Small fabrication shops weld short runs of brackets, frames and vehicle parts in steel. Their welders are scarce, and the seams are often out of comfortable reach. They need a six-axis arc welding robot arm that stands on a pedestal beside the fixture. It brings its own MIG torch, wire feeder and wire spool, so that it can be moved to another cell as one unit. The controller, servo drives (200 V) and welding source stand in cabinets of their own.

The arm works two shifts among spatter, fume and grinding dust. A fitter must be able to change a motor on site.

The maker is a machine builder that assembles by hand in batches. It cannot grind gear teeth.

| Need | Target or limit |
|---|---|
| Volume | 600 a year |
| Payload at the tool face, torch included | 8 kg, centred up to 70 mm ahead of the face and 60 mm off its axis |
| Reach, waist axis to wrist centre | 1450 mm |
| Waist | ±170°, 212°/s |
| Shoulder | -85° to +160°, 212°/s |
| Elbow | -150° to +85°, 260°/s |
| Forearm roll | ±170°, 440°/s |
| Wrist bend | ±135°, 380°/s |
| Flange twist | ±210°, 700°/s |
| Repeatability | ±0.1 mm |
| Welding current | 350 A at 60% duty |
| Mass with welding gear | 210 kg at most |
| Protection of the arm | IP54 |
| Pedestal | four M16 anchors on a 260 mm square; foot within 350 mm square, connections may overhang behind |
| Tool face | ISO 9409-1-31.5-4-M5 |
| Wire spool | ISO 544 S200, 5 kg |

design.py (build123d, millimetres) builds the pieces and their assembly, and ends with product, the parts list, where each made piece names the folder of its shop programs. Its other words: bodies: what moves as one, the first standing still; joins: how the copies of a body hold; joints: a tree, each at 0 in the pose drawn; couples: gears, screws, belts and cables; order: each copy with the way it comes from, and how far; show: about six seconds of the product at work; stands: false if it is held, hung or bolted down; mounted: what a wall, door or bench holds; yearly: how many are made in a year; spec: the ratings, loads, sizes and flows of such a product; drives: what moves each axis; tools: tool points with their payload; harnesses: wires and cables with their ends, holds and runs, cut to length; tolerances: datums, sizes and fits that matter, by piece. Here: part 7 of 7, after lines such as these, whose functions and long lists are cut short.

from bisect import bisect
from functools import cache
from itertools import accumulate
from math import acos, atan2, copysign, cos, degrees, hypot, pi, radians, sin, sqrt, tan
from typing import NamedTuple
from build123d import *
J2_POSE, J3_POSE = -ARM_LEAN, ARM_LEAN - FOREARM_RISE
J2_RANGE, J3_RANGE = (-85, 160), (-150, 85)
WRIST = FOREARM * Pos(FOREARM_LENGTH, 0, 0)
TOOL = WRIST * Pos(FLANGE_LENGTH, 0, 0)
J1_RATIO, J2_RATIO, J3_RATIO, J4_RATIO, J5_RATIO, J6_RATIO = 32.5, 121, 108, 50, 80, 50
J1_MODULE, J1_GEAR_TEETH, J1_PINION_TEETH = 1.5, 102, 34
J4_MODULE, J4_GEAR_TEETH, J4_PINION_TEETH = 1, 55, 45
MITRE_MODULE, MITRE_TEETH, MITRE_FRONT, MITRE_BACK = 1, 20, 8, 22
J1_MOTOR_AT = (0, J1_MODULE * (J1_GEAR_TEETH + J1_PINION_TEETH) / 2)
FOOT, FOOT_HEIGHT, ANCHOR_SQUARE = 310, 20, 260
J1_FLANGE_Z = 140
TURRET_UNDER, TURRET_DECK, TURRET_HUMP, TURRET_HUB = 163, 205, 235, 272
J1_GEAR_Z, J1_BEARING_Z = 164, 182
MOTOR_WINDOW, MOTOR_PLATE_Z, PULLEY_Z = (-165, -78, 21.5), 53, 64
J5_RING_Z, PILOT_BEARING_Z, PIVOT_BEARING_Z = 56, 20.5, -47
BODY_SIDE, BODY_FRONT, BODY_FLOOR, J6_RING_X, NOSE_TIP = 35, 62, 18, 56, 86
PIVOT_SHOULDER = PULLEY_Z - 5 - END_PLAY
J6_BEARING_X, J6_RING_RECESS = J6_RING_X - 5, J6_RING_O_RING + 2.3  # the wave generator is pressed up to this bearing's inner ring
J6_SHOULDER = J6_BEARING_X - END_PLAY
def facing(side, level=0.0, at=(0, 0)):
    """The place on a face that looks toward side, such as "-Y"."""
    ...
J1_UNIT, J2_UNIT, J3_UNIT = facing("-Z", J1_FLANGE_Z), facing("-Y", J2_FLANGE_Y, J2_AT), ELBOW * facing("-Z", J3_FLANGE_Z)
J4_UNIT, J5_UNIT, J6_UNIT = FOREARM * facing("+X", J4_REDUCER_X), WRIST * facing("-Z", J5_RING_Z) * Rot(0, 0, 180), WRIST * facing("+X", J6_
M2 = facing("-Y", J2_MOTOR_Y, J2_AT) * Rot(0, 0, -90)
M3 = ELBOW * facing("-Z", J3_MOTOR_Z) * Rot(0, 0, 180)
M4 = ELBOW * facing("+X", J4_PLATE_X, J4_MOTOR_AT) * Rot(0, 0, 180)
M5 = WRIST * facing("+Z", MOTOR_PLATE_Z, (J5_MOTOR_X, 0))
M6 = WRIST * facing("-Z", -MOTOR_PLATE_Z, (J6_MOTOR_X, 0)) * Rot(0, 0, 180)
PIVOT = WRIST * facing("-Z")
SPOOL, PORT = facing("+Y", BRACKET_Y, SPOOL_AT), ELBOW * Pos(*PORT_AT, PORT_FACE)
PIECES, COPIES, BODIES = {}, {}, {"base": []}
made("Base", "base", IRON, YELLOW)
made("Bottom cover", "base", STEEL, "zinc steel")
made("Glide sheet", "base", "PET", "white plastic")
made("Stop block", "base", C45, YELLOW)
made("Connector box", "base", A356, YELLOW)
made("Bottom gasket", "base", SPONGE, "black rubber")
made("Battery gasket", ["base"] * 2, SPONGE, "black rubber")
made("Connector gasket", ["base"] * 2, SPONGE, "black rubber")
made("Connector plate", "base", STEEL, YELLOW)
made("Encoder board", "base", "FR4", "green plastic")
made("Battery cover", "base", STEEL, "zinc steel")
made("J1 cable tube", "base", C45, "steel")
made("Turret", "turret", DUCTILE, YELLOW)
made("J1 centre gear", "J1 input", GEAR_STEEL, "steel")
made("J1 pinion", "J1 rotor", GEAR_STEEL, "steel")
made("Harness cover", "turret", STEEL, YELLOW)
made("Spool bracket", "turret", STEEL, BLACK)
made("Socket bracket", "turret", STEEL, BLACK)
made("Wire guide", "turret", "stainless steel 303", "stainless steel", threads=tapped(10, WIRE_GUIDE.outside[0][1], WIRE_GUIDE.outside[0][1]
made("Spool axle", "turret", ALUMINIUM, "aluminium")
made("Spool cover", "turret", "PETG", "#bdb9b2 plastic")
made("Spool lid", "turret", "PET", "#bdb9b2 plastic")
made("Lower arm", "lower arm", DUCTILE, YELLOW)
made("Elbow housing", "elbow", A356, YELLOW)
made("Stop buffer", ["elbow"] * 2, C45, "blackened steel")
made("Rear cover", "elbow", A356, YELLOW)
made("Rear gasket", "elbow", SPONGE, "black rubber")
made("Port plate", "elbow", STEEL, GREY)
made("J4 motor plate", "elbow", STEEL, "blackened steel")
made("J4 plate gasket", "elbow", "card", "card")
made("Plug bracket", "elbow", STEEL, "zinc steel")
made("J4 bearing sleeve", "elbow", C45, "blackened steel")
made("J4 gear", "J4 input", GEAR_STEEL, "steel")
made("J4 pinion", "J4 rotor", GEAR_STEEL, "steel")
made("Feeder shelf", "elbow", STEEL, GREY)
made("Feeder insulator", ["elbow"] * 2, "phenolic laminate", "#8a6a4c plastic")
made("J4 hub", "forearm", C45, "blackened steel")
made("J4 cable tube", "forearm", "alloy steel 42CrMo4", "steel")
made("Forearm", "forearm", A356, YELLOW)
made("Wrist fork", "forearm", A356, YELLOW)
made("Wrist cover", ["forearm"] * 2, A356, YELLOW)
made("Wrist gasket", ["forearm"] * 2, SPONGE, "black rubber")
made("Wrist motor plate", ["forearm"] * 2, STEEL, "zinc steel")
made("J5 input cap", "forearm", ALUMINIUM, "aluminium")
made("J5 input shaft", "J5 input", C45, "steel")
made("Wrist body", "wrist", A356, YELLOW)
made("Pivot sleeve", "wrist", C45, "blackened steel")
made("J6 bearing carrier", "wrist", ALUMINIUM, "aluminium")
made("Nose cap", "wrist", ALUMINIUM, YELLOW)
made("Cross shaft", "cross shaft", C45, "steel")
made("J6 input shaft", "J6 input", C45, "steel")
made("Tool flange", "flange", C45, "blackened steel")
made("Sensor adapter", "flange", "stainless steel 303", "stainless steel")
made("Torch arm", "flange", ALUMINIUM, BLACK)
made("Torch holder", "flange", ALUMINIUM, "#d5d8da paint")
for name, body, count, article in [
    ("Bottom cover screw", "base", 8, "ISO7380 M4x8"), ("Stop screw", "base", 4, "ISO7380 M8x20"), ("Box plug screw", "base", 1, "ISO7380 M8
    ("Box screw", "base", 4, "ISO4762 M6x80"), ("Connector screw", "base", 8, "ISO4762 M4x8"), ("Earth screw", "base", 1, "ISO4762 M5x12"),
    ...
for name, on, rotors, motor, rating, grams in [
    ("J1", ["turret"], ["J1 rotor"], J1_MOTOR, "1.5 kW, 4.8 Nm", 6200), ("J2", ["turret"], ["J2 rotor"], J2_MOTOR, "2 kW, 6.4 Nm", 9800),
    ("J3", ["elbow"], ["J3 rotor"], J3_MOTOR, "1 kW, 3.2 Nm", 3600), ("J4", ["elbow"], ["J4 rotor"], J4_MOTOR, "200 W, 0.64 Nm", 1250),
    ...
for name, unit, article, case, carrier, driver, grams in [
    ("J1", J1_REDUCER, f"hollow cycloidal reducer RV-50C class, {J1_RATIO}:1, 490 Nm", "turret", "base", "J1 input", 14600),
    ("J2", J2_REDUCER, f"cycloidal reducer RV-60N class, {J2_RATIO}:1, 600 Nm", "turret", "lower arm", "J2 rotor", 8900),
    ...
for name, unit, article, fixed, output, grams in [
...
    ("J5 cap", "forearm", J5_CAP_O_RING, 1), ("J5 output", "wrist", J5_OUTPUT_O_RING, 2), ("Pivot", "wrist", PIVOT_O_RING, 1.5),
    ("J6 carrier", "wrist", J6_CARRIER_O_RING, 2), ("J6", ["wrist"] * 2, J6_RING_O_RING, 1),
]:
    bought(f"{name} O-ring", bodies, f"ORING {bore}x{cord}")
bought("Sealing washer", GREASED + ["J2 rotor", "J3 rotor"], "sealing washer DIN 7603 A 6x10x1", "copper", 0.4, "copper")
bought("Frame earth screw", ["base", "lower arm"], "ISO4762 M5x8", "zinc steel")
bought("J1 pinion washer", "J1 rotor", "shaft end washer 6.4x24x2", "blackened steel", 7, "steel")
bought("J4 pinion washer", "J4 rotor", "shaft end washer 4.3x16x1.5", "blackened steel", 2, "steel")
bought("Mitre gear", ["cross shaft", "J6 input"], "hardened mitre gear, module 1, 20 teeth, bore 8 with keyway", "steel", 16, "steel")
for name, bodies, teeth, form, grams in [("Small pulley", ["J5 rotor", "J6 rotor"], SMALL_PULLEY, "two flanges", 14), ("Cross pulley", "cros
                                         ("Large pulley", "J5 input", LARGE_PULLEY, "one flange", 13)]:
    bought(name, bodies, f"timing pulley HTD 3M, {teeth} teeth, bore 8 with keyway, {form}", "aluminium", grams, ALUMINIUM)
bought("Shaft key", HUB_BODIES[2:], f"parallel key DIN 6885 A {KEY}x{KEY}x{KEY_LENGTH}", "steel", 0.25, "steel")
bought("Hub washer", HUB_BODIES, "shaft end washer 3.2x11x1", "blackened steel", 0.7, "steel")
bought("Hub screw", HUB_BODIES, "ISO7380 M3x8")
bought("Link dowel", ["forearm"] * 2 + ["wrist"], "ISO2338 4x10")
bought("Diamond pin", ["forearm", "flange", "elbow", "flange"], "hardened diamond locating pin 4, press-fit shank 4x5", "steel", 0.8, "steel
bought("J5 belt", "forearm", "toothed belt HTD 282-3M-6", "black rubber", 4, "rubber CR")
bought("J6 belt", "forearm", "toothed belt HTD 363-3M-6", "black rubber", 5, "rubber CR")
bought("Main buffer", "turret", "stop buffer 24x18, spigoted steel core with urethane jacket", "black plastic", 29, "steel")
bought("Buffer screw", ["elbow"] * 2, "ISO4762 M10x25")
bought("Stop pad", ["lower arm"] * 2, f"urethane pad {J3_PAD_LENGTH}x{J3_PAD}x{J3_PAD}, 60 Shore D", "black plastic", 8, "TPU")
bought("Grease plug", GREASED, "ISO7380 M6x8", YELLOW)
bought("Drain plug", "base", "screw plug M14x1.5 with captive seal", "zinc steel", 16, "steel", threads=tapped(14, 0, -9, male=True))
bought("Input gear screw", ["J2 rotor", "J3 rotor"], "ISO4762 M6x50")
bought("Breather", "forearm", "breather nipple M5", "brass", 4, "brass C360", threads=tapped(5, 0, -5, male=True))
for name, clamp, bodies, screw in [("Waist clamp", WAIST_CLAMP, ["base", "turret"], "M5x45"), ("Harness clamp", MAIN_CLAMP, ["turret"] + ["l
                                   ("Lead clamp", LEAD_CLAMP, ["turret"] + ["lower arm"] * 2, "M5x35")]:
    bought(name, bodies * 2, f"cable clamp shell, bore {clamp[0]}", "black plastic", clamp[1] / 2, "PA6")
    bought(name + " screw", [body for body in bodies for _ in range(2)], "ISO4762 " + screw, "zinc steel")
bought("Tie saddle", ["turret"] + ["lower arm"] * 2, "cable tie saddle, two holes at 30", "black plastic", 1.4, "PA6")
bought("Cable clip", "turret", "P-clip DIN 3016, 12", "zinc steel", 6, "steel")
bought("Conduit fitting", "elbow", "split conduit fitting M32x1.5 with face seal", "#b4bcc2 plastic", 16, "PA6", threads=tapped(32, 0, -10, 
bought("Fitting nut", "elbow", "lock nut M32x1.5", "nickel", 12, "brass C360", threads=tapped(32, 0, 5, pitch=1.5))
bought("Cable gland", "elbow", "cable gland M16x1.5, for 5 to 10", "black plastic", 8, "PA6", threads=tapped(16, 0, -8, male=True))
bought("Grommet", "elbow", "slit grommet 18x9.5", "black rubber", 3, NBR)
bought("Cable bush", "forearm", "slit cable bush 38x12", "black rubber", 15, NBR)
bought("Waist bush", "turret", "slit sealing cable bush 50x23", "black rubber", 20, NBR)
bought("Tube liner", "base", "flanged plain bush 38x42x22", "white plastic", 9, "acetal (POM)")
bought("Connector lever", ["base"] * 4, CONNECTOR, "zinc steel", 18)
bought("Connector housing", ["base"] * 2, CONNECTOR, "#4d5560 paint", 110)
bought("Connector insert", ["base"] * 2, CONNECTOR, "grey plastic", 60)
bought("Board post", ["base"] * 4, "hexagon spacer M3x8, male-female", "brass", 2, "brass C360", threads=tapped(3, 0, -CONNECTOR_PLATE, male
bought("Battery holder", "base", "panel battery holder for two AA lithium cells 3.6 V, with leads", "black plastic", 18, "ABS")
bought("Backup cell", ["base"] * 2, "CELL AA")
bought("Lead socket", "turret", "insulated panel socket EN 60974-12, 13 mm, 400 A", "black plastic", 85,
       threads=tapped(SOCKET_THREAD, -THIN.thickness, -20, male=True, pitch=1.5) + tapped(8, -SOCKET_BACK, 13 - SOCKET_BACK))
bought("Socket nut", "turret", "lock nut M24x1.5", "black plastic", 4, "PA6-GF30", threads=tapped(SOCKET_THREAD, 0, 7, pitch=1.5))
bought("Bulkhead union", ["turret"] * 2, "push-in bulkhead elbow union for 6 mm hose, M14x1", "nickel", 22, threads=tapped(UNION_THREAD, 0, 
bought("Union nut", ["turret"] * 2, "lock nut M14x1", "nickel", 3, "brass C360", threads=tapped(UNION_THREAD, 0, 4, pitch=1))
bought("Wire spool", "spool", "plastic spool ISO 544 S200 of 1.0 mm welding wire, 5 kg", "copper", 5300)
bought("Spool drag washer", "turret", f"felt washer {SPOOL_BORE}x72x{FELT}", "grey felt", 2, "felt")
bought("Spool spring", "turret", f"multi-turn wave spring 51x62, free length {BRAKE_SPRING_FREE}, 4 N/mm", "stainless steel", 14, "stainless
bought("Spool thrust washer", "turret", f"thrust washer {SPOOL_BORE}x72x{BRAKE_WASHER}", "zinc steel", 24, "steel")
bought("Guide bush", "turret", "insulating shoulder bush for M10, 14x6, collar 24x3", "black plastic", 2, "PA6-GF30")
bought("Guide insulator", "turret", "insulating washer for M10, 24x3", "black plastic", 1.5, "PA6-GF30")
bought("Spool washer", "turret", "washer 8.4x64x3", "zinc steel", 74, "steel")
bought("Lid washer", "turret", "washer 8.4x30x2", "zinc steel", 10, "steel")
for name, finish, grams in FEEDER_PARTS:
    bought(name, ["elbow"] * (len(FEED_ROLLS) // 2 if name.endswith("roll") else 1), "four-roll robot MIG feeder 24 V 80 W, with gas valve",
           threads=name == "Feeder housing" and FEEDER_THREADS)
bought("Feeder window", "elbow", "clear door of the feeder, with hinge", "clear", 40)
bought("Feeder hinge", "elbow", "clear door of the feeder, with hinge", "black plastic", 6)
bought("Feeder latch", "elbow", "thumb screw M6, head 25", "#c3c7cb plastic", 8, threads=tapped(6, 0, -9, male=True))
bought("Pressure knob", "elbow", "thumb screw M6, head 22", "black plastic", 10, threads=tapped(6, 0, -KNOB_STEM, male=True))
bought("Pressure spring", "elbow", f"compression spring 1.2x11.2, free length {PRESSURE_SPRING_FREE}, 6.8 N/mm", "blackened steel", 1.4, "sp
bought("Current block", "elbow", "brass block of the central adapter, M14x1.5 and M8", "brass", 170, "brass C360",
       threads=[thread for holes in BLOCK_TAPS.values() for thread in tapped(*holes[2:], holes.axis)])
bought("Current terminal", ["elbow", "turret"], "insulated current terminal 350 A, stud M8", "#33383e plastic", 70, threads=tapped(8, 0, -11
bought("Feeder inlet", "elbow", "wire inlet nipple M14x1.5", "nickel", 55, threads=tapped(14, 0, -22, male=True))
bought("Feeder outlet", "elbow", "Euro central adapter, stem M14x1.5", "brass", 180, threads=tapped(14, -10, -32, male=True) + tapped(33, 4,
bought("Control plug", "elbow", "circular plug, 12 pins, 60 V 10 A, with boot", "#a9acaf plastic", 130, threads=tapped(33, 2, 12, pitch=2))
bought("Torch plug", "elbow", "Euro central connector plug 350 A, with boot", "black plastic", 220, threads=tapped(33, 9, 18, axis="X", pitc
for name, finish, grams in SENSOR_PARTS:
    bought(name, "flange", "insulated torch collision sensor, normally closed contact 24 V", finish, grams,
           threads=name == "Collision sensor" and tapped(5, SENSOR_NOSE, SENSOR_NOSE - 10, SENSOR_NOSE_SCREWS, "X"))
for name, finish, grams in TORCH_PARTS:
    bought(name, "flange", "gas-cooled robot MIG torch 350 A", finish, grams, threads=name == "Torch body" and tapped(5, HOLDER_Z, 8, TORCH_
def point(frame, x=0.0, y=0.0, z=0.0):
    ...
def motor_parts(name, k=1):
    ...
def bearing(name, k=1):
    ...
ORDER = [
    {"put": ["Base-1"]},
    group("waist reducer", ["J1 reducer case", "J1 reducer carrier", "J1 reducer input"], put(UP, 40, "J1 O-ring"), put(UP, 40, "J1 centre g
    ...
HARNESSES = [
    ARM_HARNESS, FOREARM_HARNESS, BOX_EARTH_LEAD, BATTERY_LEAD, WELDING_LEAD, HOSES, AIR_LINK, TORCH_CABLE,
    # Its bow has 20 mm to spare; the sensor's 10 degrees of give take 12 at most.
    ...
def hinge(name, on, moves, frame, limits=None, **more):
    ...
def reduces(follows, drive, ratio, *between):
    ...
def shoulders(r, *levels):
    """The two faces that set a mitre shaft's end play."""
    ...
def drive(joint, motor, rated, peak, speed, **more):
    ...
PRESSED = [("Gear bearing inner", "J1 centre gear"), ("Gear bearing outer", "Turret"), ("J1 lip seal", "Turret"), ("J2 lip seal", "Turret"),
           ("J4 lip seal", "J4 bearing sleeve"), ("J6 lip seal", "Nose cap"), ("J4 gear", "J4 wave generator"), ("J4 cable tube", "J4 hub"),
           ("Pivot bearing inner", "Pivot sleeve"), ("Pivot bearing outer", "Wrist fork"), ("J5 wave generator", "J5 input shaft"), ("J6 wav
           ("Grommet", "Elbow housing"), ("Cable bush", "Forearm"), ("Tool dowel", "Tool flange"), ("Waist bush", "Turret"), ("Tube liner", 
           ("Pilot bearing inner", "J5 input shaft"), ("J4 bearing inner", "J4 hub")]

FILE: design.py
SHAFT_SEATS = [("J5 input shaft", "J5 input cap"), ("Cross shaft", "Pivot sleeve"), ("Cross shaft",), ("J6 input shaft", "J6 bearing carrier"), ("J6 input shaft",)]
DOWEL_SEATS = ["J4 hub", "Forearm", "Wrist body", "J4 motor plate", "J4 hub", "Sensor adapter", "J4 motor plate", "Tool flange"]

product = {
    "name": "Six-axis arc welding robot, 8 kg, 1450 mm",
    "yearly": 600,

    "pieces": PIECES,
    "bodies": BODIES,
    "joins": [[a + "-1", b + "-1", "press"] for a, b in PRESSED] + [["Glide sheet-1", "Bottom cover-1", "glue"]] + [[pad, "Lower arm-1", "glue"] for pad in COPIES["Stop pad"]]
    + [[copy, seat + "-1", "press"] for copy, seat in zip(COPIES["Link dowel"] + COPIES["Plate dowel"] + COPIES["Diamond pin"], DOWEL_SEATS)]
    + [[copy, seat + "-1", "press"] for k, seats in enumerate(SHAFT_SEATS, 1) for copy, seat in zip(bearing("Shaft", k), seats)]
    + [["Pivot circlip-1", "Pivot sleeve-1", "snap"]],
    "joints": [
        hinge("J1", "base", "turret", facing("+Z", J1_FLANGE_Z), [-170, 170]),
        hinge("J2", "turret", "lower arm", J2_UNIT, [a - J2_POSE for a in J2_RANGE]),
        hinge("J3", "lower arm", "elbow", J3_UNIT, [a - J3_POSE for a in J3_RANGE]),
        hinge("J4", "elbow", "forearm", J4_UNIT, [-170, 170]),
        hinge("J5", "forearm", "wrist", PIVOT, [-135, 135]),
        hinge("J6", "wrist", "flange", J6_UNIT, [-210, 210]),
        hinge("J1 input", "turret", "J1 input", facing("+Z", J1_GEAR_Z)),
        hinge("J1 rotor", "turret", "J1 rotor", facing("+Z", TURRET_DECK, J1_MOTOR_AT)),
        hinge("J2 rotor", "turret", "J2 rotor", M2),
        hinge("J3 rotor", "elbow", "J3 rotor", M3),
        hinge("J4 input", "elbow", "J4 input", J4_UNIT),
        hinge("J4 rotor", "elbow", "J4 rotor", M4),
        hinge("J5 input", "forearm", "J5 input", WRIST * Pos(0, 0, J5_RING_Z)),
        hinge("J5 rotor", "forearm", "J5 rotor", M5),
        hinge("J6 input", "wrist", "J6 input", J6_UNIT),
        hinge("cross shaft", "wrist", "cross shaft", PIVOT * Pos(0, 0, BODY_SIDE)),
        hinge("J6 rotor", "forearm", "J6 rotor", M6),
        hinge("spool", "turret", "spool", SPOOL, holds_by=["Spool drag washer-1", "Wire spool-1"]),
    ],
    "couples": [
        reduces("J1 input", "J1", J1_RATIO, "J1 reducer input-1", "J1 reducer carrier-1"),
        {"follows": "J1 rotor", "drive": "J1 input", "ratio": -J1_GEAR_TEETH / J1_PINION_TEETH, "between": ["J1 pinion-1", "J1 centre gear-1"]},
        reduces("J2 rotor", "J2", J2_RATIO, "J2 reducer input-1", "J2 reducer carrier-1"),
        reduces("J3 rotor", "J3", -J3_RATIO, "J3 reducer input-1", "J3 reducer carrier-1"),
        reduces("J4 input", "J4", -J4_RATIO, "J4 wave generator-1", "J4 flexspline-1"),
        {"follows": "J4 rotor", "drive": "J4 input", "ratio": -J4_GEAR_TEETH / J4_PINION_TEETH, "between": ["J4 pinion-1", "J4 gear-1"]},
        reduces("J5 input", "J5", J5_RATIO, "J5 wave generator-1", "J5 flexspline-1"),
        {"follows": "J5 rotor", "drive": "J5 input", "between": ["Small pulley-1", "Large pulley-1"], "belt": "J5 belt-1"},
        reduces("J6 input", "J6", -J6_RATIO, "J6 wave generator-1", "J6 flexspline-1"),
        {"follows": "cross shaft", "drive": "J6 input", "ratio": -1, "between": ["Mitre gear-1", "Mitre gear-2"]},
        {"follows": "J6 rotor", "drive": "cross shaft", "between": ["Small pulley-2", "Cross pulley-1"], "belt": "J6 belt-1"},
    ],
    "drives": [
        drive("J1", motor_parts("J1"), 370, 1000, 212),
        drive("J2", motor_parts("J2"), 600, 1500, 212),
        drive("J3", motor_parts("J3"), 245, 610, 260),
        drive("J4", motor_parts("J4"), 27, 73, 440),
        drive("J5", motor_parts("Wrist", 1), 16, 44, 380),
        drive("J6", motor_parts("Wrist", 2), 7, 23, 700, **{"with": "J5"}),
    ],
    "tools": [{"on": "Tool flange-1", "at": point(TOOL), "payload_kg": 8}],
    "tolerances": {
        "Pivot sleeve": shoulders(7.6, MITRE_BACK + 5, PIVOT_SHOULDER), "Cross shaft": shoulders(4.4, MITRE_BACK + 5, PULLEY_Z - 5),
        "J6 bearing carrier": shoulders(7.6, MITRE_BACK + 5, J6_SHOULDER), "J6 input shaft": shoulders(4.4, MITRE_BACK + 5, J6_BEARING_X),
    },
    "harnesses": HARNESSES,
    "order": ORDER,
    "show": [
        {"move": {"J1": -30, "J2": 45, "J3": -5, "J4": 25, "J5": 45, "J6": -30}, "seconds": 1.2},
        {"move": {"J1": -20, "J2": 56, "J3": -8, "J4": 20, "J5": 48, "J6": -20}, "seconds": 0.5},
        {"move": {"J1": 0, "J2": 50, "J3": -1, "J4": 0, "J5": 47, "J6": 0}, "seconds": 1, "steady": True},
        {"move": {"J1": 20, "J2": 56, "J3": -8, "J4": -20, "J5": 48, "J6": 20}, "seconds": 1, "steady": True},
        {"move": {"J1": 145, "J2": 20, "J3": -25, "J4": -60, "J5": -30, "J6": 60}, "seconds": 1.3},
        {"move": {"J1": 0, "J2": 0, "J3": 0, "J4": 0, "J5": 0, "J6": 0}, "seconds": 1.3},
    ],
    "stands": False,
    "mounted": ["Base-1"],
    "spec": {
        "grams": 170000 + 17000,
        "ip": 54,
        "mates": [["Tool flange-1", "PCD 31.5"], ["Base-1", f"holes {ANCHOR_SQUARE}"]],
    },
}
